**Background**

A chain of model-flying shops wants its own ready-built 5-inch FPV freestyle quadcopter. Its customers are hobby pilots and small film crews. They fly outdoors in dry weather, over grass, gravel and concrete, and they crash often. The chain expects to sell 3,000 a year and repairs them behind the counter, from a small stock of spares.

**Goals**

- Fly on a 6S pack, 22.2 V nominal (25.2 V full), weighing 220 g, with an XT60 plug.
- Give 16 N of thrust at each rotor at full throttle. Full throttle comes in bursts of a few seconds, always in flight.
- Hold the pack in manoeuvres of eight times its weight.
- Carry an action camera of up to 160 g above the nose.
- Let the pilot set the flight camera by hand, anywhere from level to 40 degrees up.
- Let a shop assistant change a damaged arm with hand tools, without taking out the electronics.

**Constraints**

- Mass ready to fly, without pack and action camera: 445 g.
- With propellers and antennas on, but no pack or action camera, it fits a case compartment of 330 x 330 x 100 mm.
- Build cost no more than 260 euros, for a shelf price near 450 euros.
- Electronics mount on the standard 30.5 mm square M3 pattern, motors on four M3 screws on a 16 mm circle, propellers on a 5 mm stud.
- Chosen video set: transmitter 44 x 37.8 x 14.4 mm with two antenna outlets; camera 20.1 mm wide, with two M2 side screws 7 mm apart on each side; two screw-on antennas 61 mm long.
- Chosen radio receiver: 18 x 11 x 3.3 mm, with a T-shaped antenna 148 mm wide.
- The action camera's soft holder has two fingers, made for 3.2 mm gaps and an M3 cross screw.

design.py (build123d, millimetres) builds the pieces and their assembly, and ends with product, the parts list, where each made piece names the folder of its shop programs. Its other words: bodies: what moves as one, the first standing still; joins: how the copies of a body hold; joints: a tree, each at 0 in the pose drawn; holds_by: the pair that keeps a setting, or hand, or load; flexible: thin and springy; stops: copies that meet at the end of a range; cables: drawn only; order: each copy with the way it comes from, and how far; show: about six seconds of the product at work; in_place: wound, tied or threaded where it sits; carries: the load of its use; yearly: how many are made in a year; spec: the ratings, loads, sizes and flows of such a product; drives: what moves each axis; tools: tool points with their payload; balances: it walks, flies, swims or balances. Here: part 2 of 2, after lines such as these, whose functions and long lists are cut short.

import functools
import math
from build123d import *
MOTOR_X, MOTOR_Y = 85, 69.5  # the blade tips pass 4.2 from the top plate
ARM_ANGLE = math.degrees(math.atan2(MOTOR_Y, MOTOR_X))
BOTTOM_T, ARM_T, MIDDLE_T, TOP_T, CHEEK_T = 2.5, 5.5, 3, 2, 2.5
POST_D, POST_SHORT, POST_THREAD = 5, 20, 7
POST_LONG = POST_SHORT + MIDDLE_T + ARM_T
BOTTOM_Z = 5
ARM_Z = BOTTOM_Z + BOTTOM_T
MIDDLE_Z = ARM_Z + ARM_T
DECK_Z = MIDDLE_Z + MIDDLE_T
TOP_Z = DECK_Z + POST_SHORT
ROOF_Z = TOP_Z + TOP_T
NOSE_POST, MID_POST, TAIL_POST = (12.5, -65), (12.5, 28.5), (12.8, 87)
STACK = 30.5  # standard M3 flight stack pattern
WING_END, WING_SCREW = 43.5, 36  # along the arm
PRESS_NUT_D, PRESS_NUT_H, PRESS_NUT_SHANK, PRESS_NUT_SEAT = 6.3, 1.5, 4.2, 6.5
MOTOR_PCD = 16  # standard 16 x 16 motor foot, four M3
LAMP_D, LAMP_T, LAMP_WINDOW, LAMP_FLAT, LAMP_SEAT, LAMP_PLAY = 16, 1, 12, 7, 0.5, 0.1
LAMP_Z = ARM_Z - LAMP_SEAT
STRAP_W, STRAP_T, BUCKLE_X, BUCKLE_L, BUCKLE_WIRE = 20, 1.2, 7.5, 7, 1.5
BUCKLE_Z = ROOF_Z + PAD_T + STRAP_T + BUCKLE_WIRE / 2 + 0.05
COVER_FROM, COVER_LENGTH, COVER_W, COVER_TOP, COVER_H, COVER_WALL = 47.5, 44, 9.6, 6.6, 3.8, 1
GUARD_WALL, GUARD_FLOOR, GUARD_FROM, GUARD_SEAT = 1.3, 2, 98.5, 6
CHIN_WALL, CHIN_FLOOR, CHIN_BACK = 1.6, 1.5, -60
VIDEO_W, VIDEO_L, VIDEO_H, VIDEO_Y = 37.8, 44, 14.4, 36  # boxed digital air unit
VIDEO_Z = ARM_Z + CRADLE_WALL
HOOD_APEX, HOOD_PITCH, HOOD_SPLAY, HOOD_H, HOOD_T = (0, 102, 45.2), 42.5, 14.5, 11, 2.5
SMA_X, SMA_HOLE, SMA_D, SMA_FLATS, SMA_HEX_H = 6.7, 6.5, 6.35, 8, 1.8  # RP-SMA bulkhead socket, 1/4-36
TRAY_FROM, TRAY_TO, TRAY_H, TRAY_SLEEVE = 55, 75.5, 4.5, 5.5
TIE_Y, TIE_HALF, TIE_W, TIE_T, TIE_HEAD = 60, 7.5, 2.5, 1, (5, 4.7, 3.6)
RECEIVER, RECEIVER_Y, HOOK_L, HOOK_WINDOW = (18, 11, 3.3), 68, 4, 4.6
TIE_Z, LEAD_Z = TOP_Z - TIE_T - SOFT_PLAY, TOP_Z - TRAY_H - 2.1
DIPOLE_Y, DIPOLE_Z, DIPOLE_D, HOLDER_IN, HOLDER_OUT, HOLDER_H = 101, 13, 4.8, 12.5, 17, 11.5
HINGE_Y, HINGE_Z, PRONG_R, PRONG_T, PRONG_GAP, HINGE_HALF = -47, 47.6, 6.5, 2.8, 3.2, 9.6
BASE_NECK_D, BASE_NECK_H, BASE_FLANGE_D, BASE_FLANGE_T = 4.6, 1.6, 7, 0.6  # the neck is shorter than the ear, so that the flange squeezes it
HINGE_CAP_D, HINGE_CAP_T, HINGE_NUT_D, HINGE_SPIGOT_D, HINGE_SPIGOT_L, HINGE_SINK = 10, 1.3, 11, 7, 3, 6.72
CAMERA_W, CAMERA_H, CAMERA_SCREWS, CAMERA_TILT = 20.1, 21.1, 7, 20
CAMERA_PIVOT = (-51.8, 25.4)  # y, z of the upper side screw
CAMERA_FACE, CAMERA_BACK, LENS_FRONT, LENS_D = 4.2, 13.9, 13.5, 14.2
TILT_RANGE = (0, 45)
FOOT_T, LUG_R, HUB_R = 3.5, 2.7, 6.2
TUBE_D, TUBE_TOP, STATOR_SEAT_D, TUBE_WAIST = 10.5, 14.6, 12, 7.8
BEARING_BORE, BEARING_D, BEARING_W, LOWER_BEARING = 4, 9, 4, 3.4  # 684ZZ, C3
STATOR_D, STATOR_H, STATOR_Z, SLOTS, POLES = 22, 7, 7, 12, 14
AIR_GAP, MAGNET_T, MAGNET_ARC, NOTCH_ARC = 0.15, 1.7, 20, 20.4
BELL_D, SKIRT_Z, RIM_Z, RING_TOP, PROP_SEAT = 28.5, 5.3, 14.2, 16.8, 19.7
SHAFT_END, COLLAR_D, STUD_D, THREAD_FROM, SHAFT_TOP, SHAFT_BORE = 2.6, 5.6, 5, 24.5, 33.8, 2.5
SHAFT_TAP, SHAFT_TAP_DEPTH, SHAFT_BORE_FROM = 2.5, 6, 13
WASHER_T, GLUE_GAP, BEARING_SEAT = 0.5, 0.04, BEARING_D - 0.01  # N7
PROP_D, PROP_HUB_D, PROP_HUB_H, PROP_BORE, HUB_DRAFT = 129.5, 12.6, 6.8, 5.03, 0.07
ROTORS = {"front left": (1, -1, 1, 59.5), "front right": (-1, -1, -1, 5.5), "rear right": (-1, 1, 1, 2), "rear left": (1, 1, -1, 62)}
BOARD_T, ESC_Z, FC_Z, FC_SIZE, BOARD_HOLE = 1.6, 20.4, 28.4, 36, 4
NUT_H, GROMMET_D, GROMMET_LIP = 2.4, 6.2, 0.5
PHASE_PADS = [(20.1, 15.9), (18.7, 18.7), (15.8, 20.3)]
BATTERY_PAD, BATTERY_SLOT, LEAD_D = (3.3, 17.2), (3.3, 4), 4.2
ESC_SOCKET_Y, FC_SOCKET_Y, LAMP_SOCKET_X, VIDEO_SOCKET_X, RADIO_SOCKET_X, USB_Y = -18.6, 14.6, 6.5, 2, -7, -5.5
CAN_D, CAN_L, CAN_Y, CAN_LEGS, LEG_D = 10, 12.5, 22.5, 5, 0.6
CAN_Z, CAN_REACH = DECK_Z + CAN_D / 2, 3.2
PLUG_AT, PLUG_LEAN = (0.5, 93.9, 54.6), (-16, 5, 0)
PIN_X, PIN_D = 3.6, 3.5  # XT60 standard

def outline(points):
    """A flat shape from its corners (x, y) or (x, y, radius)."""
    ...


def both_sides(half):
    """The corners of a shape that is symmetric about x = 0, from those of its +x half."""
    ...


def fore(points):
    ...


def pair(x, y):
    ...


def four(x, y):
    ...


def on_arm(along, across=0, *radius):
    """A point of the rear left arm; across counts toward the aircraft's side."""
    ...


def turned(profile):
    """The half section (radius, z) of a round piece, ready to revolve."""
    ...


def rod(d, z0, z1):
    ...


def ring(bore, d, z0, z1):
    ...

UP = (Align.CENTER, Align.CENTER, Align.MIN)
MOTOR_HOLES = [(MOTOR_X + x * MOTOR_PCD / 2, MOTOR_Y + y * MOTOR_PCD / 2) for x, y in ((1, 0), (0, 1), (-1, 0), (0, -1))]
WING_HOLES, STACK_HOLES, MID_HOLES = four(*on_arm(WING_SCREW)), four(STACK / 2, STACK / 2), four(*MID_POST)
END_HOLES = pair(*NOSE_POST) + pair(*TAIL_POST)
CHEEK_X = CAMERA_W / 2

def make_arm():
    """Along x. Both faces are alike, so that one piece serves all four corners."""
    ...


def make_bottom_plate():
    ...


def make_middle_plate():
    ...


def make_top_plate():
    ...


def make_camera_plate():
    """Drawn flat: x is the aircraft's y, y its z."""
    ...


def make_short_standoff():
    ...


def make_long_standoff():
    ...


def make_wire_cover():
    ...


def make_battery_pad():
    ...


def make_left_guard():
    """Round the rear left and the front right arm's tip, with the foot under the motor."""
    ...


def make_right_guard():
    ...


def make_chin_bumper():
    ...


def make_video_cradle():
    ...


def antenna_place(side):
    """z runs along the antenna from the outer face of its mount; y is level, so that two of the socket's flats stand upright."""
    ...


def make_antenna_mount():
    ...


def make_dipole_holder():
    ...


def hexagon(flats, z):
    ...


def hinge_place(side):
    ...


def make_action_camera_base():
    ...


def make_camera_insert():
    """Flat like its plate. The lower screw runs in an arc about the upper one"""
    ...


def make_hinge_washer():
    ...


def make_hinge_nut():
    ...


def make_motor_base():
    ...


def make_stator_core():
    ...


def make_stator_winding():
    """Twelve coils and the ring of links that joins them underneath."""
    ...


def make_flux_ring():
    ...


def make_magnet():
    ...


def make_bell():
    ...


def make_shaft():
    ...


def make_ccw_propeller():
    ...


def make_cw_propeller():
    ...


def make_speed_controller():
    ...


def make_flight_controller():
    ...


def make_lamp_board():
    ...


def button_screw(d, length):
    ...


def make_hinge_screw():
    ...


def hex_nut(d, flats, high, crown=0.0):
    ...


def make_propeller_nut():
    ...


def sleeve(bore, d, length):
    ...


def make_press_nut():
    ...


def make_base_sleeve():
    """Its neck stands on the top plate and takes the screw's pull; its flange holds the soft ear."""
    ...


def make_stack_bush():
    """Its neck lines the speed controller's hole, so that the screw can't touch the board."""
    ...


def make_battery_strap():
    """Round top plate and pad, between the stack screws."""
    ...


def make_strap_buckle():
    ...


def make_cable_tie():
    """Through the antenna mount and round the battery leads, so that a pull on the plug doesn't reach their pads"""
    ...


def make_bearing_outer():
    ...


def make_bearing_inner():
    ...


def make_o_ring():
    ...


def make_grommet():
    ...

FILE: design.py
def make_capacitor():
    """Lying on the middle plate; its legs are cranked up on to the battery pads."""
    rise = CAN_Z - (ESC_Z + BOARD_T + LEG_D / 2)
    with BuildPart() as can:
        revolve(turned([(0, 0), (CAN_D / 2, 0, 0.6), (CAN_D / 2, CAN_L, 0.6), (0, CAN_L)]), Axis.Z)
        for x, _ in pair(CAN_LEGS / 2, 0):
            with BuildLine() as leg:
                FilletPolyline((x, 0, 0), (x, 0, -0.5), (x, rise, -1.5), (x, rise, -CAN_REACH), radius=0.7)
            sweep(Pos(x, 0) * Face(Wire.make_circle(LEG_D / 2)), leg.wire())
    return can.part


def make_video_unit():
    with BuildPart() as unit:
        extrude(outline(both_sides([(VIDEO_W / 2, 0, 2), (VIDEO_W / 2, VIDEO_L, 2)])), VIDEO_H)
        chamfer(unit.edges().group_by(Axis.Z)[-1], 0.5)
        with BuildSketch(Plane.YZ.offset(-VIDEO_W / 2)):
            with Locations((23, 10.2)):
                SlotOverall(12, 1.3)  # memory card
            with Locations((10.5, 9.4)):
                SlotOverall(9, 3.2)  # USB-C
            with Locations((30.5, 8.6)):
                Circle(0.7)  # link button
        extrude(amount=2.5, mode=Mode.SUBTRACT)
        with Locations((-VIDEO_W / 2, 10.5, 9.4)):
            Box(4.4, 6.6, 0.7, align=(Align.MIN, Align.CENTER, Align.CENTER))  # the socket's tongue
        with Locations(*[(x, VIDEO_L / 2, 6.2) for x, _ in pair(VIDEO_W / 2, 0)]):
            Box(0.5, VIDEO_L - 4, 0.3, mode=Mode.SUBTRACT)  # seam between the case's halves
        with Locations((0, 9, VIDEO_H)):
            Box(VIDEO_W, 0.3, 0.5, mode=Mode.SUBTRACT)  # seam of the camera lead's cover
        with Locations(*[(x, 31 + 1.2 * k, VIDEO_H) for x, _ in pair(12.5, 0) for k in range(6)]):
            Box(8, 0.6, 0.8, mode=Mode.SUBTRACT)  # cooling grooves
        with BuildSketch(Plane.XZ.offset(-VIDEO_L)):
            with Locations(*pair(MMCX_X, MMCX_Z)):
                Circle(1.2)
        extrude(amount=3, mode=Mode.SUBTRACT)
    return unit.part


MMCX_X, MMCX_Z = 13, 12


def make_mmcx_plug():
    with BuildPart() as plug:
        extrude(Plane.XZ * outline(both_sides([(1.6, -1.6), (1.6, 1.6)])), -3.2)
        with BuildSketch(Plane.XZ):
            Circle(1.2)
        extrude(amount=2.8)
        with Locations((0, 1.6, 1.6)):
            Cylinder(1.1, 2, align=UP)
    return plug.part


def make_camera_body():
    """About the upper side screw, looking along -y."""
    mid, half = -CAMERA_SCREWS / 2, CAMERA_W / 2 - 0.45
    face = lambda y, w, h, r: Plane.XZ.offset(-y) * outline(both_sides([(w, mid - h, r), (w, mid + h, r)]))
    with BuildPart() as body:
        extrude(face(-CAMERA_FACE, half, CAMERA_H / 2, 2.2), -(CAMERA_FACE + 8.5))
        extrude(face(8.5, half - 1.5, 6.8, 2), 8.5 - CAMERA_BACK)
        with Locations((0, 0, mid)):
            Box(CAMERA_W, 5, CAMERA_SCREWS + 5)
        with BuildSketch(Plane.XZ.offset(CAMERA_FACE)):
            with Locations((0, mid)):
                Circle(7.6)
        extrude(amount=2.5)
        with BuildSketch(Plane.XZ.offset(CAMERA_FACE)):
            with Locations(*[(x, mid + z) for x, z in four(7.1, 7.9)]):
                Circle(1.6)
                Circle(1.25, mode=Mode.SUBTRACT)
                RegularPolygon(0.65, 6)
        extrude(amount=-0.8, mode=Mode.SUBTRACT)  # the case's four screws
        with Locations(*[(1.7 * k, 5.5, mid - CAMERA_H / 2) for k in range(-3, 4)]):
            Box(0.8, 6, 1.2, align=UP, mode=Mode.SUBTRACT)  # cooling fins
        with BuildSketch(Plane.YZ.offset(CAMERA_W / 2 - 3.5), Plane.YZ.offset(-CAMERA_W / 2)):
            with Locations((0, 0), (0, -CAMERA_SCREWS)):
                Circle(1)
        extrude(amount=3.5, mode=Mode.SUBTRACT)
    return body.part


def make_lens_barrel():
    with BuildPart() as lens:
        revolve(turned([(0, CAMERA_FACE + 2.5), (6, CAMERA_FACE + 2.5), (6, 9.3), (LENS_D / 2, 9.5), (LENS_D / 2, LENS_FRONT - 0.6), (LENS_D / 2 - 0.6, LENS_FRONT),
                        (4.2, LENS_FRONT), (4.2, LENS_FRONT - 1.5), (0, LENS_FRONT - 1.5)]), Axis.Z)
    return lens.part


def make_lens_glass():
    with BuildPart() as glass:
        revolve(turned([(0, LENS_FRONT - 1.5), (4.2, LENS_FRONT - 1.5), (4.2, LENS_FRONT - 1), (2, LENS_FRONT - 0.1, 8), (0, LENS_FRONT - 0.1)]), Axis.Z)
    return glass.part


def make_sma_socket():
    with BuildPart() as socket:
        revolve(rod(SMA_D, -HOOD_T, 8.5), Axis.Z)
        extrude(hexagon(SMA_FLATS, -HOOD_T), -SMA_HEX_H)
        revolve(rod(3.2, -HOOD_T - 6, -HOOD_T), Axis.Z)
    return socket.part


def make_antenna_plug():
    with BuildPart() as plug:
        add(Pos(0, 0, 5.8) * hex_nut(SMA_D, 8, 5.7))
        revolve(ring(SMA_D, 7.7, 3.5, 5.8), Axis.Z)
        revolve(rod(SMA_D, 8.5, 11.5), Axis.Z)
    return plug.part


def make_antenna():
    with BuildPart() as antenna:
        boot = [(0, 11.5), (3.3, 11.5), (3.3, 19, 1), (2.6, 21, 1), (2.6, 22.2), (2.8, 22.7), (2.8, 23.7), (2.4, 24.4), (2.4, 27), (2.6, 27.2), (2.6, 27.7), (1.8, 28)]
        cap = [(1.8, 46.6), (2.4, 46.6), (2.4, 47.8, 0.9), (7.2, 47.8, 1.8), (7.2, 50), (7, 50.15), (7.2, 50.3), (6.7, 61.3, 1.3), (4.8, 61.3), (4.6, 61), (0, 61)]
        revolve(turned(boot + cap), Axis.Z)
    return antenna.part


def make_dipole():
    half = [(0, -74), (1.4, -74, 1.2), (1.4, -65), (0.8, -64.5), (0.8, -21.5), (DIPOLE_D / 2, -21.3, 0.5)]
    with BuildPart() as dipole:
        revolve(turned(half + fore(half)), Axis.Z)
    return dipole.part


def make_receiver():
    with BuildPart() as receiver:
        Box(*RECEIVER, align=UP)
        fillet(receiver.edges().filter_by(Axis.Y), 0.6)
    return receiver.part


def plug_section(w, t, z):
    """XT60: the minus side is bevelled."""
    return Pos(0, 0, z) * outline([(w / 2, -t / 2, 0.6), (w / 2, t / 2, 0.6), (2.6 - w / 2, t / 2, 1), (-w / 2, t / 2 - 2.6, 1), (-w / 2, 2.6 - t / 2, 1), (2.6 - w / 2, -t / 2, 1)])


def plug_tongues():
    """The housing reaches down into both wide faces of the sheath, in a wave."""
    wave = outline([(-5.5, 9), (-5.5, 8.5), (-3.5, 8.5, 1.5), (-2.3, 7.3, 1.5), (3.5, 7.3, 1.5), (4.7, 8.5, 1.5), (6.7, 8.5), (6.7, 9)])
    return [extrude(Plane.XZ.offset(side * 3.2) * wave, 1.25, dir=(0, -side, 0), mode=Mode.PRIVATE) for side in (1, -1)]


def make_plug_housing():
    with BuildPart() as housing:
        extrude(plug_section(15.8, 8.2, 8.5), 15.2)
        extrude(plug_section(16.5, 8.9, 8.5), 1.2)
        add(plug_tongues())
        extrude(plug_section(14.2, 6.8, 15.7), 8, mode=Mode.SUBTRACT)
        with Locations(*[(0.8, y, 12.6) for y in (-4.1, 4.1)]):
            Box(10.5, 0.4, 3, mode=Mode.SUBTRACT)  # sunk panels
        with Locations(*pair(PIN_X, 0)):
            Hole(PIN_D / 2)
    return housing.part


def make_plug_sheath():
    with BuildPart() as sheath:
        loft([plug_section(14.4, 7.8, 0), plug_section(15.8, 8.4, 8.5)])
        add(plug_tongues(), mode=Mode.SUBTRACT)
        with Locations(*[(0.6, y, z) for y in (-4.2, 4.2) for z in (2, 3.8, 5.6)]):
            Box(8, 1.2, 0.8, mode=Mode.SUBTRACT)  # grip
    return sheath.part


def make_plug_pin():
    with BuildPart() as pin:
        revolve(turned([(0, 8.5), (PIN_D / 2, 8.5), (PIN_D / 2, 22.8, 0.7), (0.8, 22.8), (0.8, 19), (0, 19)]), Axis.Z)
    return pin.part


# ---------------------------------------------------------------- places
FLIP = Rot(180, 0, 0)
MOTORS = [Pos(sx * MOTOR_X, sy * MOTOR_Y, MIDDLE_Z) for sx, sy, _, _ in ROTORS.values()]
SPUN = [motor * Rot(0, 0, rotor[3]) for motor, rotor in zip(MOTORS, ROTORS.values())]
ARM_PLACES = [Pos(0, 0, MIDDLE_Z) * FLIP, Pos(0, 0, ARM_Z) * Rot(0, 0, 180), Pos(0, 0, MIDDLE_Z) * Rot(0, 180, 0), Pos(0, 0, ARM_Z)]
CAMERA = Pos(0, *CAMERA_PIVOT) * Rot(-CAMERA_TILT, 0, 0)
LENS = CAMERA * Pos(0, 0, -CAMERA_SCREWS / 2) * Rot(90, 0, 0)
CHEEKS = [Plane.YZ.offset(x).location for x in (CHEEK_X, -CHEEK_X - CHEEK_T)]
PLUG = Location(PLUG_AT, PLUG_LEAN)
ANTENNAS = [antenna_place(1), antenna_place(-1)]
BEARING_Z = (LOWER_BEARING, TUBE_TOP - BEARING_W)


def at(place, x=0.0, y=0.0, z=0.0):
    return [round(v, 2) for v in (place * Pos(x, y, z)).position]


def way(place, x=0.0, y=0.0, z=1.0):
    return [round(v, 3) for v in (place * Pos(x, y, z)).position - place.position]


def copies(name, *numbers):
    """Copies 1 to n of a piece, or those with the given numbers."""
    return [f"{name}-{k}" for k in (range(1, numbers[0] + 1) if len(numbers) == 1 else numbers)]


def thread(male, d, pitch, start, end):
    return {"male": male, "d": d, "pitch": pitch, "from": start, "to": end}


def put(what, side=None, travel=20):
    step = {"put": [what] if isinstance(what, str) else what}
    return step | {"from": side, "travel": travel} if side else step


def cable(d, colour, *points):
    """Through (place, direction) pairs on the frame, or (place, direction, body)."""
    return {"d": d, "finish": f"{colour} plastic", "through": [[p[2] if len(p) > 2 else "frame", [round(v, 2) for v in p[0]], list(p[1])] for p in points]}


def phase_wires(sx, sy):
    out = on_arm(1)
    for (x, y), across in zip(PHASE_PADS, (1.75, 0, -1.75)):
        run = [((x, y, ESC_Z + BOARD_T + 0.85), 0.35), ((*on_arm(WING_SCREW, across - 1.5), DECK_Z + 3), -0.45), ((*on_arm(WING_END, across - 0.3), DECK_Z + 0.95), -0.45),
               ((*on_arm(COVER_FROM + 0.5, across), MIDDLE_Z + 1.5), -0.2), ((*on_arm(COVER_FROM + 7, across), MIDDLE_Z + 1.1), 0), ((*on_arm(COVER_FROM + COVER_LENGTH, across), MIDDLE_Z + 1.1), 0),
               ((*on_arm(101, across * 0.9), MIDDLE_Z + STATOR_Z - 1.8), 1.6)]
        yield cable(1.7, "black", *[((sx * p[0], sy * p[1], p[2]), (round(sx * out[0], 2), round(sy * out[1], 2), rise)) for p, rise in run])


def battery_lead(side, colour, bow):
    """From its pad, round the capacitor, over the video unit, through the tie and up to the plug."""
    x, y = BATTERY_PAD
    return cable(LEAD_D, colour, ((side * x, y, ESC_Z + BOARD_T + LEAD_D / 2), (side * 0.45, 1, 0.35)), ((side * 7.2, 27, 27.7), (side * 0.25, 1, 0.27)), ((side * bow, 36, 28.9), (0, 1, 0.03)),
                 ((side * LEAD_D / 2, TIE_Y, LEAD_Z), (0, 1, 0)), ((side * LEAD_D / 2, 74, LEAD_Z), (0, 1, 0)), ((side * 2.2 + 0.2, 88, 38), (0, 0.55, 1)), (at(PLUG, side * PIN_X), way(PLUG)))


def pigtail(side):
    place = antenna_place(side)
    return cable(1.5, "black", ((side * MMCX_X, VIDEO_Y + VIDEO_L + 1.6, VIDEO_Z + MMCX_Z + 3.6), (0, -0.9, 1)), ((side * 13.6, 70, 25.2), (0, -1, -0.1)), ((side * 8, 64.4, 24.6), (-side, 0, 0)),
                 ((side * 2.4, 70, 24.6), (0, 1, 0)), ((side * 5.6, 84, 25.2), (side * 0.2, 1, 0.25)), (at(place, 0, 0, -HOOD_T - 6), way(place)))


ESC_PLUG_Z, FC_PLUG_Z, UNDER_FC_Z = ESC_Z + BOARD_T + 1.5, FC_Z + BOARD_T + 1.5, FC_Z - 1.5
COAX_X, COAX_Z = 8.3, FC_Z + BOARD_T + 2.3  # the camera's lead lies low on the flight controller, out of the strap's way
UP_WAY, DOWN_WAY = [0, 0, 1], [0, 0, -1]
PLATE = {"material": "carbon fibre laminate", "finish": "#1d1d20 plastic"}
WHITE_TPU, BLACK_TPU = ({"material": "TPU", "finish": finish} for finish in ("#f2f3f7 plastic", "#242426 plastic"))
STATOR = "wound outrunner motor stator 2207, 12 slots, 1800 KV, 25.2 V 40 A"
AIR_UNIT_CAMERA = "digital FPV camera 1/3.2 inch, 2.1 mm lens, 150 degrees"
ANTENNA = "5.8 GHz left-hand circular antenna, RP-SMA"
STRAP = "battery strap 20 x 250, hook and loop webbing, with steel buckle"
XT60 = "XT60H battery plug, male, with sheath, 60 A"
KT = 60 / (2 * math.pi * 1800)  # N m per ampere at 1800 KV
POST_THREADS = lambda length: [thread(False, 3, 0.5, [0, 0, 0], [0, 0, POST_THREAD]), thread(False, 3, 0.5, [0, 0, length], [0, 0, length - POST_THREAD])]
ROTOR_NAMES = [f"{name} rotor" for name in ROTORS]
PROPELLERS = ["CCW propeller-1", "CW propeller-1", "CCW propeller-2", "CW propeller-2"]
GUARDS = ["Right guard-1", "Left guard-1", "Right guard-2", "Left guard-2"]


def magnets(n):
    return [f"Magnet-{(n - 1) * POLES + k + 1}" for k in range(POLES)]


def motor_steps(n):
    lower, upper = ([f"Bearing outer ring-{k}", f"Bearing inner ring-{k}"] for k in (2 * n - 1, 2 * n))
    rotor = [put(f"Flux ring-{n}"), put(f"Bell-{n}", UP_WAY), put(f"Shaft-{n}", DOWN_WAY, 35), put(magnets(n), DOWN_WAY)]
    return [{"group": f"rotor {n}", "steps": rotor},
            {"group": f"motor {n}", "steps": [put(f"Motor base-{n}"), put(lower, DOWN_WAY), put(upper, UP_WAY), put([f"Stator core-{n}", f"Stator winding-{n}"], UP_WAY),
                                              put(f"@rotor {n}", UP_WAY), put(f"Damping ring-{n}", DOWN_WAY), put(f"Shaft washer-{n}", DOWN_WAY), put(f"Shaft screw-{n}", DOWN_WAY)]},
            put(GUARDS[n - 1], DOWN_WAY), put(f"@motor {n}", UP_WAY), put([f"Motor screw-{4 * n - k}" for k in range(4)], DOWN_WAY)]


def both_ways(name, travel=20):
    return [put(f"{name}-{k + 1}", way(place), travel) for k, place in enumerate(ANTENNAS)]


product = {
    "name": "5-inch FPV freestyle quadcopter, 6S, digital video",
    "yearly": 3000,
    "pieces": {
        "Bottom plate": {"folder": "bottom_plate", **PLATE},
        "Arm": {"folder": "arm", **PLATE},
        "Middle plate": {"folder": "middle_plate", **PLATE},
        "Top plate": {"folder": "top_plate", **PLATE},
        "Camera plate": {"folder": "camera_plate", **PLATE},
        "Camera insert": {"folder": "camera_insert", **BLACK_TPU},
        "Short standoff": {"folder": "short_standoff", "material": "aluminium 6061-T6", "finish": "black anodised", "threads": POST_THREADS(POST_SHORT)},
        "Long standoff": {"folder": "long_standoff", "material": "aluminium 6061-T6", "finish": "black anodised", "threads": POST_THREADS(POST_LONG)},
        "Left guard": {"folder": "left_guard", **WHITE_TPU},
        "Right guard": {"folder": "right_guard", **WHITE_TPU},
        "Wire cover": {"folder": "wire_cover", "material": "PC", "finish": "#38383c plastic"},
        "Chin bumper": {"folder": "chin_bumper", **WHITE_TPU},
        "Video cradle": {"folder": "video_cradle", **WHITE_TPU},
        "Antenna mount": {"folder": "antenna_mount", **WHITE_TPU},
        "Dipole holder": {"folder": "dipole_holder", **WHITE_TPU},
        "Action camera base": {"folder": "action_camera_base", **BLACK_TPU},
        "Hinge washer": {"folder": "hinge_washer", "material": "aluminium 6061-T6", "finish": "aluminium"},
        "Hinge nut": {"folder": "hinge_nut", "material": "aluminium 6061-T6", "finish": "aluminium", "threads": [thread(False, 3, 0.5, [0, 0, 0.2 - HINGE_SPIGOT_L], [0, 0, HINGE_CAP_T])]},
        "Battery pad": {"folder": "battery_pad", "material": "rubber", "finish": "black rubber"},
        "Motor base": {"folder": "motor_base", "material": "aluminium 7075-T6", "finish": "black anodised",
                       "threads": [thread(False, 3, 0.5, [x - MOTOR_X, y - MOTOR_Y, 0], [x - MOTOR_X, y - MOTOR_Y, FOOT_T]) for x, y in MOTOR_HOLES]},
        "Flux ring": {"folder": "flux_ring", "material": "free-cutting steel 11SMnPb30", "finish": "#26262a paint"},
        "Bell": {"folder": "bell", "material": "aluminium 7075-T6", "finish": "red anodised"},
        "Shaft": {"folder": "shaft", "material": "stainless steel 420", "finish": "stainless steel",
                  "threads": [thread(True, STUD_D, 0.8, [0, 0, SHAFT_TOP], [0, 0, THREAD_FROM]), thread(False, SHAFT_TAP, 0.45, [0, 0, SHAFT_END], [0, 0, SHAFT_END + SHAFT_TAP_DEPTH])]},
        "CCW propeller": {"folder": "ccw_propeller", "material": "PC", "finish": "#f0f0f5 plastic"},
        "CW propeller": {"folder": "cw_propeller", "material": "PC", "finish": "#f0f0f5 plastic"},
        "Speed controller": {"folder": "speed_controller", "material": "FR4", "finish": "#164672 plastic"},
        "Flight controller": {"folder": "flight_controller", "material": "FR4", "finish": "#164672 plastic"},
        "Lamp board": {"folder": "lamp_board", "material": "FR4", "finish": "green plastic"},
        "Press nut": {"bought": "knurled broaching nut M3 for laminate, flange 6.3 x 1.5, shank 4.2 x 0.9", "material": "steel", "finish": "blackened steel", "grams": 0.33,
                      "threads": [thread(False, 3, 0.5, [0, 0, -0.9], [0, 0, PRESS_NUT_H])]},
        "Outer arm screw": {"bought": "ISO7380 M3x12"},
        "Inner arm screw": {"bought": "ISO7380 M3x16"},
        "Bottom screw": {"bought": "ISO7380 M3x8"},
        "Top screw": {"bought": "ISO7380 M3x6", "finish": "#6a6862 paint"},
        "Camera base screw": {"bought": "ISO7380 M3x8", "finish": "#6a6862 paint"},
        "Base sleeve": {"bought": "flanged aluminium sleeve M3, flange 7 x 0.6, neck 4.6 x 1.6", "material": "aluminium", "finish": "aluminium", "grams": 0.09},
        "Hinge screw": {"bought": "ISO10642 M3x22", "finish": "stainless steel"},
        "Motor screw": {"bought": "ISO7380 M3x10"},
        "Shaft screw": {"bought": "ISO7380 M2.5x4"},
        "Stack screw": {"bought": "ISO7380 M3x30"},
        "Stack nut": {"bought": "ISO4032 M3"},
        "Stack lock nut": {"bought": "ISO10511 M3"},
        "Stack spacer": {"bought": "nylon insulating shoulder bush M3, flange 6 x 2, neck 3.9 x 1.5", "material": "PA6", "finish": "black plastic", "grams": 0.05},
        "Grommet": {"bought": "silicone flight stack grommet M3 for a 4 mm hole, 8.5 long", "material": "silicone", "finish": "black rubber", "grams": 0.2},
        "Camera screw": {"bought": "button head socket screw M2x5 with nylon locking patch", "material": "steel", "finish": "stainless steel", "grams": 0.2, "threads": [thread(True, 2, 0.4, [0, 0, 0], [0, 0, -5])]},
        "Stator core": {"bought": STATOR, "material": "silicon steel", "finish": "#3c4a3a paint", "grams": 7.5},
        "Stator winding": {"bought": STATOR, "material": "copper", "finish": "copper", "grams": 4.5},
        "Magnet": {"bought": f"arc magnet N52SH, 7.2 x 4.2 x {MAGNET_T}, for a 2207 motor rotor", "material": "neodymium", "finish": "nickel", "grams": 0.39},
        "Bearing outer ring": {"bought": "BEARING 684"},
        "Bearing inner ring": {"bought": "BEARING 684"},
        "Damping ring": {"bought": "ORING 4x1"},
        "Shaft washer": {"bought": "ISO7089 M2.5", "finish": "brass"},
        "Propeller nut": {"bought": "flanged nylon-insert lock nut M5, aluminium", "material": "aluminium", "finish": "black anodised", "grams": 0.7,
                          "threads": [thread(False, STUD_D, 0.8, [0, 0, 0], [0, 0, 6.3])]},
        "Capacitor": {"bought": "low-ESR polymer capacitor 470 uF 35 V, 10 x 12.5", "material": "aluminium", "finish": "black plastic", "grams": 1.8},
        "Video unit": {"bought": "digital video transmitter module 5.8 GHz with camera supply, 7.4 to 17.6 V 9 W", "material": "aluminium", "finish": "#77787a paint", "grams": 37.6},
        "Pigtail plug": {"bought": "MMCX elbow plug of an antenna pigtail", "material": "brass", "finish": "gold", "grams": 0.5},
        "Camera": {"bought": AIR_UNIT_CAMERA, "material": "aluminium", "finish": "aluminium", "grams": 6.2,
                   "threads": [thread(False, 2, 0.4, [side * CAMERA_W / 2, 0, z], [side * (CAMERA_W / 2 - 3.5), 0, z]) for side in (1, -1) for z in (0, -CAMERA_SCREWS)]},
        "Lens barrel": {"bought": AIR_UNIT_CAMERA, "material": "aluminium", "finish": "#6c6e78 paint", "grams": 1.7},
        "Lens glass": {"bought": AIR_UNIT_CAMERA, "material": "glass", "finish": "#101210 paint", "grams": 0.3},
        "Antenna socket": {"bought": "RP-SMA bulkhead socket of an antenna pigtail", "material": "brass", "finish": "gold", "grams": 2.5,
                           "threads": [thread(True, SMA_D, 0.706, [0, 0, 8.5], [0, 0, -HOOD_T])]},
        "Socket nut": {"bought": "SMA panel nut 1/4-36", "material": "brass", "finish": "gold", "grams": 0.3, "threads": [thread(False, SMA_D, 0.706, [0, 0, 0], [0, 0, SMA_HEX_H])]},
        "Antenna plug": {"bought": ANTENNA, "material": "brass", "finish": "gold", "grams": 1.9, "threads": [thread(False, SMA_D, 0.706, [0, 0, 3.5], [0, 0, 8.5])]},
        "Antenna": {"bought": ANTENNA, "material": "ABS", "finish": "black plastic", "grams": 2},

        "Receiver": {"bought": "radio receiver 868/915 MHz, 5 V 0.3 W, sleeved", "material": "FR4", "finish": "black plastic", "grams": 1},
        "Dipole": {"bought": "T dipole antenna 868/915 MHz", "material": "TPE", "finish": "black plastic", "grams": 3.4},
        "Battery strap": {"bought": STRAP, "material": "webbing", "finish": "#1a1a1c plastic", "grams": 4, "flexible": True},
        "Strap buckle": {"bought": STRAP, "material": "steel", "finish": "blackened steel", "grams": 0.8},
        "Cable tie": {"bought": "cable tie 2.5 x 100, nylon, 80 N", "material": "PA66", "finish": "black plastic", "grams": 0.3, "flexible": True},
        "Battery plug": {"bought": XT60, "material": "PA6", "finish": "#f7bf3a plastic", "grams": 1.5},
        "Plug sheath": {"bought": XT60, "material": "PA6", "finish": "#5a5c66 plastic", "grams": 0.7},
        "Plug pin": {"bought": XT60, "material": "brass", "finish": "gold", "grams": 1},
    },
    "bodies": {
        "frame": ["Bottom plate-1"],
        **{name: [f"{piece}-{n}" for piece in ("Bell", "Flux ring", "Shaft", "Damping ring", "Shaft washer", "Shaft screw", "Propeller nut")]
           + magnets(n) + copies("Bearing inner ring", 2 * n - 1, 2 * n) + [PROPELLERS[n - 1]] for n, name in enumerate(ROTOR_NAMES, 1)},
        "camera": ["Camera-1", "Lens barrel-1", "Lens glass-1", *copies("Camera screw", 4)],
    },
    "joins": [
        # Every screw that ends in a standoff, press nut, motor base or shaft also takes thread-locker, which isn't listed
        *[[nut, "Middle plate-1", "press"] for nut in copies("Press nut", 4)],  # the knurled shank broaches its hole and is drawn at the hole's size
        *[[f"Wire cover-{n}", f"Arm-{n}", "glue"] for n in range(1, 5)],
        *[[f"Camera insert-{n}", f"Camera plate-{n}", "press"] for n in (1, 2)],
        *[[f"Bearing outer ring-{k}", f"Motor base-{(k + 1) // 2}", "press"] for k in range(1, 9)],
        *[[f"Stator core-{n}", f"Motor base-{n}", "glue"] for n in range(1, 5)],
        *[[f"Bell-{n}", f"{other}-{n}", "press"] for n in range(1, 5) for other in ("Flux ring", "Shaft")],  # the ring is bonded as well
        *[[magnet, f"Flux ring-{n}", "glue"] for n in range(1, 5) for magnet in magnets(n)],
        *[[plug, "Video unit-1", "press"] for plug in copies("Pigtail plug", 2)],
        *[[pin, "Battery plug-1", "press"] for pin in copies("Plug pin", 2)],
        ["Lens barrel-1", "Camera-1", "glue"],
        ["Lens glass-1", "Lens barrel-1", "glue"],
        ["Battery pad-1", "Top plate-1", "glue"],
        ["Lamp board-1", "Bottom plate-1", "glue"],
        ["Capacitor-1", "Speed controller-1", "solder"],
        ["Capacitor-1", "Middle plate-1", "glue"],  # a bead of silicone
        ["Video unit-1", "Video cradle-1", "snap"],
        ["Receiver-1", "Antenna mount-1", "snap"],
        ["Dipole-1", "Dipole holder-1", "snap"],
        ["Hinge nut-1", "Action camera base-1", "press"],
        *[[bush, "Action camera base-1", "press"] for bush in copies("Base sleeve", 4)],
        ["Battery strap-1", "Top plate-1", "tie"],
        ["Cable tie-1", "Antenna mount-1", "tie"],
        *[["Video cradle-1", post, "press"] for post in copies("Short standoff", 2)],
        *[[holder, post, "press"] for holder in ("Video cradle-1", "Antenna mount-1", "Dipole holder-1") for post in copies("Long standoff", 3, 4)],
    ],
    "joints": [
        *[{"name": name, "type": "hinge", "on": "frame", "moves": name, "at": at(motor, 0, 0, STATOR_Z), "axis": [0, 0, rotor[2]]}
          for name, motor, rotor in zip(ROTOR_NAMES, MOTORS, ROTORS.values())],
        {"name": "camera tilt", "type": "hinge", "on": "frame", "moves": "camera", "at": [0, *CAMERA_PIVOT], "axis": [-1, 0, 0],
         "range": [t - CAMERA_TILT for t in TILT_RANGE], "holds_by": ["Camera screw-1", "Camera insert-1"]},
    ],
    "stops": [{"joint": "camera tilt", "at": t - CAMERA_TILT, "between": ["Camera screw-2", "Camera insert-1"]} for t in TILT_RANGE],
    # Direct drive: 20 A for good, 38 A at most, 30,000 rpm under load
    "drives": [{"joint": name, "by": [f"Stator core-{n}", f"Flux ring-{n}"], "rated": round(20 * KT, 3), "peak": round(38 * KT, 3), "speed": 180000, "brake": False}
               for n, name in enumerate(ROTOR_NAMES, 1)],
    "tools": [{"on": "Action camera base-1", "at": [0, HINGE_Y, HINGE_Z], "payload_kg": 0.16}],
    "balances": True,
    # Rails. Battery: 6S pack on the XT60, 22.2 V (25.2 V full), 150 A in bursts, then held to 60 A, by two 12 AWG leads to the speed controller's pads and the 470 uF capacitor.
    # Motors: one 50 A bridge of the speed controller each, by three 20 AWG phase wires under the arm's cover; position from back EMF, braking by the bridge.
    # Flight controller: battery, ground, four motor signals, current and telemetry by the 8-wire lead. It makes 9 V 2.5 A, 5 V 2.5 A and 3.3 V 0.5 A.
    # 9 V: video unit (1 A) by the 6-wire lead; the camera hangs on the video unit's coaxial lead, the antennas on its two pigtails.
    # 5 V: receiver (60 mA) by the 4-wire lead, with the dipole on its coaxial lead; lamp board (40 mA) by the 2-wire lead. 3.3 V: processor, two gyros, log memory.
    # Stop: the radio's arming switch, or a lost link, cuts all four bridges; pulling the XT60 isolates the aircraft.
    "cables": [
        *[wire for sx, sy, _, _ in ROTORS.values() for wire in phase_wires(sx, sy)],
        battery_lead(1, "red", 9),
        battery_lead(-1, "black", 7.8),
        *[cable(0.8, colour, ((k - 3.5, ESC_SOCKET_Y - 2.5, ESC_PLUG_Z), (0, -1, 0)), ((k - 3.5, -25, (ESC_PLUG_Z + FC_PLUG_Z) / 2), (0, 0, 1)), ((k - 3.5, -FC_SOCKET_Y - 2.5, FC_PLUG_Z), (0, 1, 0)))
          for k, colour in enumerate(("black", "red", "yellow", "orange", "green", "blue", "white", "grey"))],
        *[cable(0.8, colour, ((VIDEO_SOCKET_X + 2.5 - k, FC_SOCKET_Y + 2.5, FC_PLUG_Z), (0, 1, 0)), ((2.5 - k, 30, 30), (0, 1, -0.4)), ((2.5 - k, VIDEO_Y + 1.5, VIDEO_Z + VIDEO_H), (0, 0.4, -1)))
          for k, colour in enumerate(("red", "black", "white", "grey", "brown", "yellow"))],
        *[cable(0.8, colour, ((RADIO_SOCKET_X + 1.5 - k, FC_SOCKET_Y + 2.5, FC_PLUG_Z), (0, 1, 0)), ((RADIO_SOCKET_X + 1.5 - k, 32, 32.2), (0, 1, 0)), ((RADIO_SOCKET_X + 1.5 - k, 46, 32.2), (0, 1, 0)),
                ((-4.9 - 0.8 * k, TRAY_FROM, 31.05), (0.1, 1, 0)), ((-4.1 - 0.8 * k, TIE_Y, 31.05), (0, 1, 0)), ((-4.1 - 0.8 * k, RECEIVER_Y - 3, 31.2), (0, 1, 0.15))) for k, colour in enumerate(("black", "red", "white", "yellow"))],
        *[cable(0.8, colour, ((LAMP_SOCKET_X + k - 0.5, -FC_SOCKET_Y - 2.5, UNDER_FC_Z), (0, -1, 0)), ((LAMP_SOCKET_X + k - 0.5, -24, 22), (0, 0, -1)), ((LAMP_SOCKET_X + k - 0.5, -17, DECK_Z + 1), (0, 1, 0)),
                ((4.5 + k, -10.5, DECK_Z + 1), (-0.8, 1, 0)), ((k - 0.5, -4.6, DECK_Z - 1.5), (0, 0.3, -1)), ((k - 0.5, -1.5, LAMP_Z + LAMP_T + 1.5), (0, 1, -0.3))) for k, colour in enumerate(("red", "black"))],
        cable(1.8, "black", (at(CAMERA, 0, CAMERA_BACK, -CAMERA_SCREWS / 2), way(CAMERA, 0, 1, 0), "camera"), ((5.3, -27.5, 25), (0.3, 0.7, 0.7)), ((COAX_X, -14, COAX_Z), (0, 1, 0)),
              ((COAX_X, 15, COAX_Z), (0, 1, 0)), ((4.6, 31, 30), (-0.2, 1, -0.3)), ((2, VIDEO_Y + 6.5, VIDEO_Z + VIDEO_H), (-0.2, 1, -1))),
        pigtail(1),
        pigtail(-1),
        cable(1.3, "black", ((7.5, RECEIVER_Y + 3, TOP_Z - TRAY_H), (0, 1, -1)), ((8.5, 79, 28), (0, 1, -0.5)), ((5.5, 89, 18.5), (-0.5, 0.7, -1)), ((0, DIPOLE_Y - DIPOLE_D / 2, DIPOLE_Z), (0, 1, 0))),
    ],
    "order": [
        put("Bottom plate-1"),
        put("Lamp board-1", UP_WAY),
        put(copies("Stack screw", 4), DOWN_WAY, 35),  # standing on their heads in the jig, they are the dowels for arms and middle plate
        *[put(arm, UP_WAY, 35) for arm in copies("Arm", 4)],
        {"group": "middle", "steps": [put("Middle plate-1"), put(copies("Press nut", 4), UP_WAY)]},
        put("@middle", UP_WAY, 30),
        put(copies("Stack nut", 4), UP_WAY, 25),
        put(copies("Outer arm screw", 4), DOWN_WAY),
        *[step for n in range(1, 5) for step in (put(f"Short standoff-{n}", UP_WAY), put(f"Inner arm screw-{n}", DOWN_WAY))],
        put("Chin bumper-1", DOWN_WAY),
        *[step for n in range(1, 5) for step in (put(f"Long standoff-{n}", UP_WAY), put(f"Bottom screw-{n}", DOWN_WAY))],
        *[step for n in range(1, 5) for step in motor_steps(n)],
        put(copies("Stack spacer", 4), UP_WAY),
        {"group": "speed controller", "steps": [put("Speed controller-1"), put("Capacitor-1", UP_WAY)]},
        put("@speed controller", UP_WAY),
        put(copies("Wire cover", 4), UP_WAY),
        {"group": "flight controller", "steps": [put("Flight controller-1"), put(copies("Grommet", 4), DOWN_WAY)]},
        put("@flight controller", UP_WAY),
        put(copies("Stack lock nut", 4), UP_WAY),
        {"group": "video", "steps": [put("Video cradle-1"), put("Video unit-1", [0, 1, 0], 50), put(copies("Pigtail plug", 2), [0, 1, 0])]},
        put("@video", UP_WAY, 35),
        put("Dipole holder-1", UP_WAY, 35),
        put("Dipole-1", DOWN_WAY, 12),
        {"group": "tail", "steps": [put("Antenna mount-1"), put("Receiver-1", DOWN_WAY), *[put(f"Antenna socket-{k + 1}", way(place, 0, 0, -1), 12) for k, place in enumerate(ANTENNAS)],
                                    *both_ways("Socket nut"), *[put([f"Antenna plug-{k + 1}", f"Antenna-{k + 1}"], way(place)) for k, place in enumerate(ANTENNAS)]]},
        put("@tail", UP_WAY),
        {"put": ["Cable tie-1"], "in_place": "tied"},
        *[{"group": f"cheek {n}", "steps": [put(f"Camera plate-{n}"), put(f"Camera insert-{n}", [side, 0, 0])]} for n, side in ((1, 1), (2, -1))],
        {"group": "nose", "steps": [put(["Camera-1", "Lens barrel-1", "Lens glass-1"]), put("@cheek 1", [1, 0, 0]), put("@cheek 2", [-1, 0, 0]),
                                    put(copies("Camera screw", 2), [1, 0, 0]), put(copies("Camera screw", 3, 4), [-1, 0, 0])]},
        put("@nose", UP_WAY, 35),
        {"put": ["Top plate-1"], "path": [[0, 0, 3], [0, -15, 0], [0, 0, 25]]},
        put(copies("Top screw", 4), UP_WAY),
        {"group": "hinge", "steps": [put("Action camera base-1"), put(copies("Base sleeve", 4), UP_WAY), put("Hinge nut-1", [1, 0, 0]), put("Hinge washer-1", [-1, 0, 0]), put("Hinge screw-1", [-1, 0, 0], 25)]},
        put("@hinge", UP_WAY),
        put(copies("Camera base screw", 4), UP_WAY),
        put("Battery pad-1", UP_WAY),
        {"put": ["Battery strap-1", "Strap buckle-1"], "in_place": "threaded"},
        put(["Battery plug-1", "Plug sheath-1", *copies("Plug pin", 2)], way(PLUG)),
        put(PROPELLERS, UP_WAY),
        put(copies("Propeller nut", 4), UP_WAY),
    ],
    "show": [
        {"move": {"camera tilt": -20}, "seconds": 0.8},
        {"move": {"camera tilt": 25}, "seconds": 1},
        {"move": {"camera tilt": 0, **{name: 360 for name in ROTOR_NAMES}}, "seconds": 1.4},
        {"move": {name: 2880 for name in ROTOR_NAMES}, "seconds": 3, "steady": True},
    ],
    # At full throttle each rotor pulls 16 N, and the 220 g battery bears on its pad, or hangs in its strap, with eight times its weight
    "carries": [{"on": ["Battery pad-1"], "newtons": 17}],
    "spec": {"grams": 445, "volts": 22.2, "mates": [["Flight controller-1", f"holes {STACK}"], ["Motor base-1", f"PCD {MOTOR_PCD}"]],
             "loads": [{"on": base, "newtons": 16, "way": UP_WAY} for base in copies("Motor base", 4)] + [{"on": "Battery strap-1", "newtons": 17, "way": UP_WAY}]},
}


if __name__ == "__main__":
    arm, camera_plate, insert, cover = make_arm(), make_camera_plate(), make_camera_insert(), make_wire_cover()
    short_post, long_post, left_guard, right_guard = make_short_standoff(), make_long_standoff(), make_left_guard(), make_right_guard()
    base, core, winding, flux, magnet, bell, shaft = make_motor_base(), make_stator_core(), make_stator_winding(), make_flux_ring(), make_magnet(), make_bell(), make_shaft()
    outer, inner, o_ring, washer = make_bearing_outer(), make_bearing_inner(), make_o_ring(), sleeve(2.7, 6, WASHER_T)
    ccw, cw, prop_nut = make_ccw_propeller(), make_cw_propeller(), make_propeller_nut()
    m3 = {length: button_screw(3, length) for length in (6, 8, 10, 12, 16, 30)}
    shaft_screw, camera_screw, press_nut, base_sleeve = button_screw(SHAFT_TAP, 4), button_screw(2, 5), make_press_nut(), make_base_sleeve()
    nut, lock_nut, spacer, grommet = hex_nut(3, 5.5, NUT_H), hex_nut(3, 5.5, NUT_H, 1.6), make_stack_bush(), make_grommet()
    socket, socket_nut, antenna_plug, antenna, mmcx, pin = make_sma_socket(), hex_nut(SMA_D, SMA_FLATS, SMA_HEX_H), make_antenna_plug(), make_antenna(), make_mmcx_plug(), make_plug_pin()
    assembly = Compound(children=[
        Pos(0, 0, BOTTOM_Z) * make_bottom_plate(),  # Bottom plate-1
        *[place * Rot(0, 0, ARM_ANGLE) * arm for place in ARM_PLACES],  # Arm
        Pos(0, 0, MIDDLE_Z) * make_middle_plate(),  # Middle plate-1
        Pos(0, 0, TOP_Z) * make_top_plate(),  # Top plate-1
        *[place * camera_plate for place in CHEEKS],  # Camera plate
        *[place * insert for place in CHEEKS],  # Camera insert
        *[Pos(x, y, DECK_Z) * short_post for x, y in MID_HOLES],  # Short standoff
        *[Pos(x, y, ARM_Z) * long_post for x, y in END_HOLES],  # Long standoff
        *[Pos(x, y, DECK_Z - PRESS_NUT_H) * press_nut for x, y in WING_HOLES],  # Press nut
        *[Pos(x, y, BOTTOM_Z) * FLIP * m3[12] for x, y in WING_HOLES],  # Outer arm screw
        *[Pos(x, y, BOTTOM_Z) * FLIP * m3[16] for x, y in MID_HOLES],  # Inner arm screw
        *[Pos(x, y, BOTTOM_Z - CHIN_FLOOR * (y < 0)) * FLIP * m3[8] for x, y in END_HOLES],  # Bottom screw
        *[Pos(x, y, ROOF_Z) * m3[6] for x, y in pair(*MID_POST) + pair(*TAIL_POST)],  # Top screw
        *[Pos(x, y, ROOF_Z + BASE_NECK_H + BASE_FLANGE_T) * m3[8] for x, y in pair(*NOSE_POST) + pair(MID_POST[0], -MID_POST[1])],  # Camera base screw
        *[Pos(x, y, ROOF_Z) * base_sleeve for x, y in pair(*NOSE_POST) + pair(MID_POST[0], -MID_POST[1])],  # Base sleeve
        *[Rot(0, 0, turn) * left_guard for turn in (180, 0)],  # Left guard
        *[Rot(0, 0, turn) * right_guard for turn in (180, 0)],  # Right guard
        *[Rot(0, 0, math.degrees(math.atan2(sy * MOTOR_Y, sx * MOTOR_X))) * Pos(COVER_FROM, 0, MIDDLE_Z) * cover for sx, sy, _, _ in ROTORS.values()],  # Wire cover
        Location() * make_chin_bumper(),  # Chin bumper-1
        Location() * make_video_cradle(),  # Video cradle-1
        Location() * make_antenna_mount(),  # Antenna mount-1
        Location() * make_dipole_holder(),  # Dipole holder-1
        Location() * make_action_camera_base(),  # Action camera base-1
        hinge_place(-1) * Pos(0, 0, HINGE_HALF) * make_hinge_washer(),  # Hinge washer-1
        hinge_place(1) * Pos(0, 0, HINGE_HALF) * make_hinge_nut(),  # Hinge nut-1
        hinge_place(-1) * Pos(0, 0, HINGE_HALF + HINGE_CAP_T) * make_hinge_screw(),  # Hinge screw-1
        Pos(0, 0, ROOF_Z) * make_battery_pad(),  # Battery pad-1
        Location() * make_battery_strap(),  # Battery strap-1
        Pos(BUCKLE_X, 0, BUCKLE_Z) * make_strap_buckle(),  # Strap buckle-1
        Location() * make_cable_tie(),  # Cable tie-1
        *[motor * base for motor in MOTORS],  # Motor base
        *[motor * core for motor in MOTORS],  # Stator core
        *[motor * winding for motor in MOTORS],  # Stator winding
        *[motor * Pos(0, 0, z) * outer for motor in MOTORS for z in BEARING_Z],  # Bearing outer ring
        *[motor * Pos(0, 0, z) * inner for motor in MOTORS for z in BEARING_Z],  # Bearing inner ring
        *[motor * Rot(0, 0, 90 * k) * Pos(MOTOR_PCD / 2, 0, (GUARD_SEAT if k % 2 else ARM_Z) - MIDDLE_Z) * FLIP * m3[10] for motor in MOTORS for k in range(4)],  # Motor screw
        *[rotor * flux for rotor in SPUN],  # Flux ring
        *[rotor * Rot(0, 0, k * 360 / POLES) * magnet for rotor in SPUN for k in range(POLES)],  # Magnet
        *[rotor * bell for rotor in SPUN],  # Bell
        *[rotor * shaft for rotor in SPUN],  # Shaft
        *[rotor * Pos(0, 0, (SHAFT_END + LOWER_BEARING) / 2) * o_ring for rotor in SPUN],  # Damping ring
        *[rotor * Pos(0, 0, SHAFT_END - WASHER_T) * washer for rotor in SPUN],  # Shaft washer
        *[rotor * Pos(0, 0, SHAFT_END - WASHER_T) * FLIP * shaft_screw for rotor in SPUN],  # Shaft screw
        *[rotor * Pos(0, 0, PROP_SEAT) * ccw for rotor in SPUN[0::2]],  # CCW propeller
        *[rotor * Pos(0, 0, PROP_SEAT) * cw for rotor in SPUN[1::2]],  # CW propeller
        *[rotor * Pos(0, 0, PROP_SEAT + PROP_HUB_H) * prop_nut for rotor in SPUN],  # Propeller nut
        Pos(0, 0, LAMP_Z) * make_lamp_board(),  # Lamp board-1
        *[Pos(x, y, BOTTOM_Z) * FLIP * m3[30] for x, y in STACK_HOLES],  # Stack screw
        *[Pos(x, y, DECK_Z) * nut for x, y in STACK_HOLES],  # Stack nut
        *[Pos(x, y) * spacer for x, y in STACK_HOLES],  # Stack spacer
        Pos(0, 0, ESC_Z) * make_speed_controller(),  # Speed controller-1
        Pos(0, CAN_Y, CAN_Z) * Rot(-90, 0, 0) * make_capacitor(),  # Capacitor-1
        *[Pos(x, y) * grommet for x, y in STACK_HOLES],  # Grommet
        Pos(0, 0, FC_Z) * make_flight_controller(),  # Flight controller-1
        *[Pos(x, y, FC_Z + BOARD_T + GROMMET_LIP) * Rot(0, 0, 30) * lock_nut for x, y in STACK_HOLES],  # Stack lock nut
        Pos(0, VIDEO_Y, VIDEO_Z) * make_video_unit(),  # Video unit-1
        *[Pos(x, y, VIDEO_Z + MMCX_Z) * mmcx for x, y in pair(MMCX_X, VIDEO_Y + VIDEO_L)],  # Pigtail plug
        CAMERA * make_camera_body(),  # Camera-1
        LENS * make_lens_barrel(),  # Lens barrel-1
        LENS * make_lens_glass(),  # Lens glass-1
        *[CAMERA * Pos(side * (CHEEK_X + CHEEK_T), 0, z) * Rot(0, side * 90, 0) * camera_screw for side in (1, -1) for z in (0, -CAMERA_SCREWS)],  # Camera screw
        *[place * socket for place in ANTENNAS],  # Antenna socket
        *[place * socket_nut for place in ANTENNAS],  # Socket nut
        *[place * antenna_plug for place in ANTENNAS],  # Antenna plug
        *[place * antenna for place in ANTENNAS],  # Antenna
        Pos(0, RECEIVER_Y, TOP_Z - TRAY_H) * make_receiver(),  # Receiver-1
        Pos(0, DIPOLE_Y, DIPOLE_Z) * Rot(0, 90, 0) * make_dipole(),  # Dipole-1
        PLUG * make_plug_housing(),  # Battery plug-1
        PLUG * make_plug_sheath(),  # Plug sheath-1
        *[PLUG * Pos(x, y) * pin for x, y in pair(PIN_X, 0)],  # Plug pin
    ])
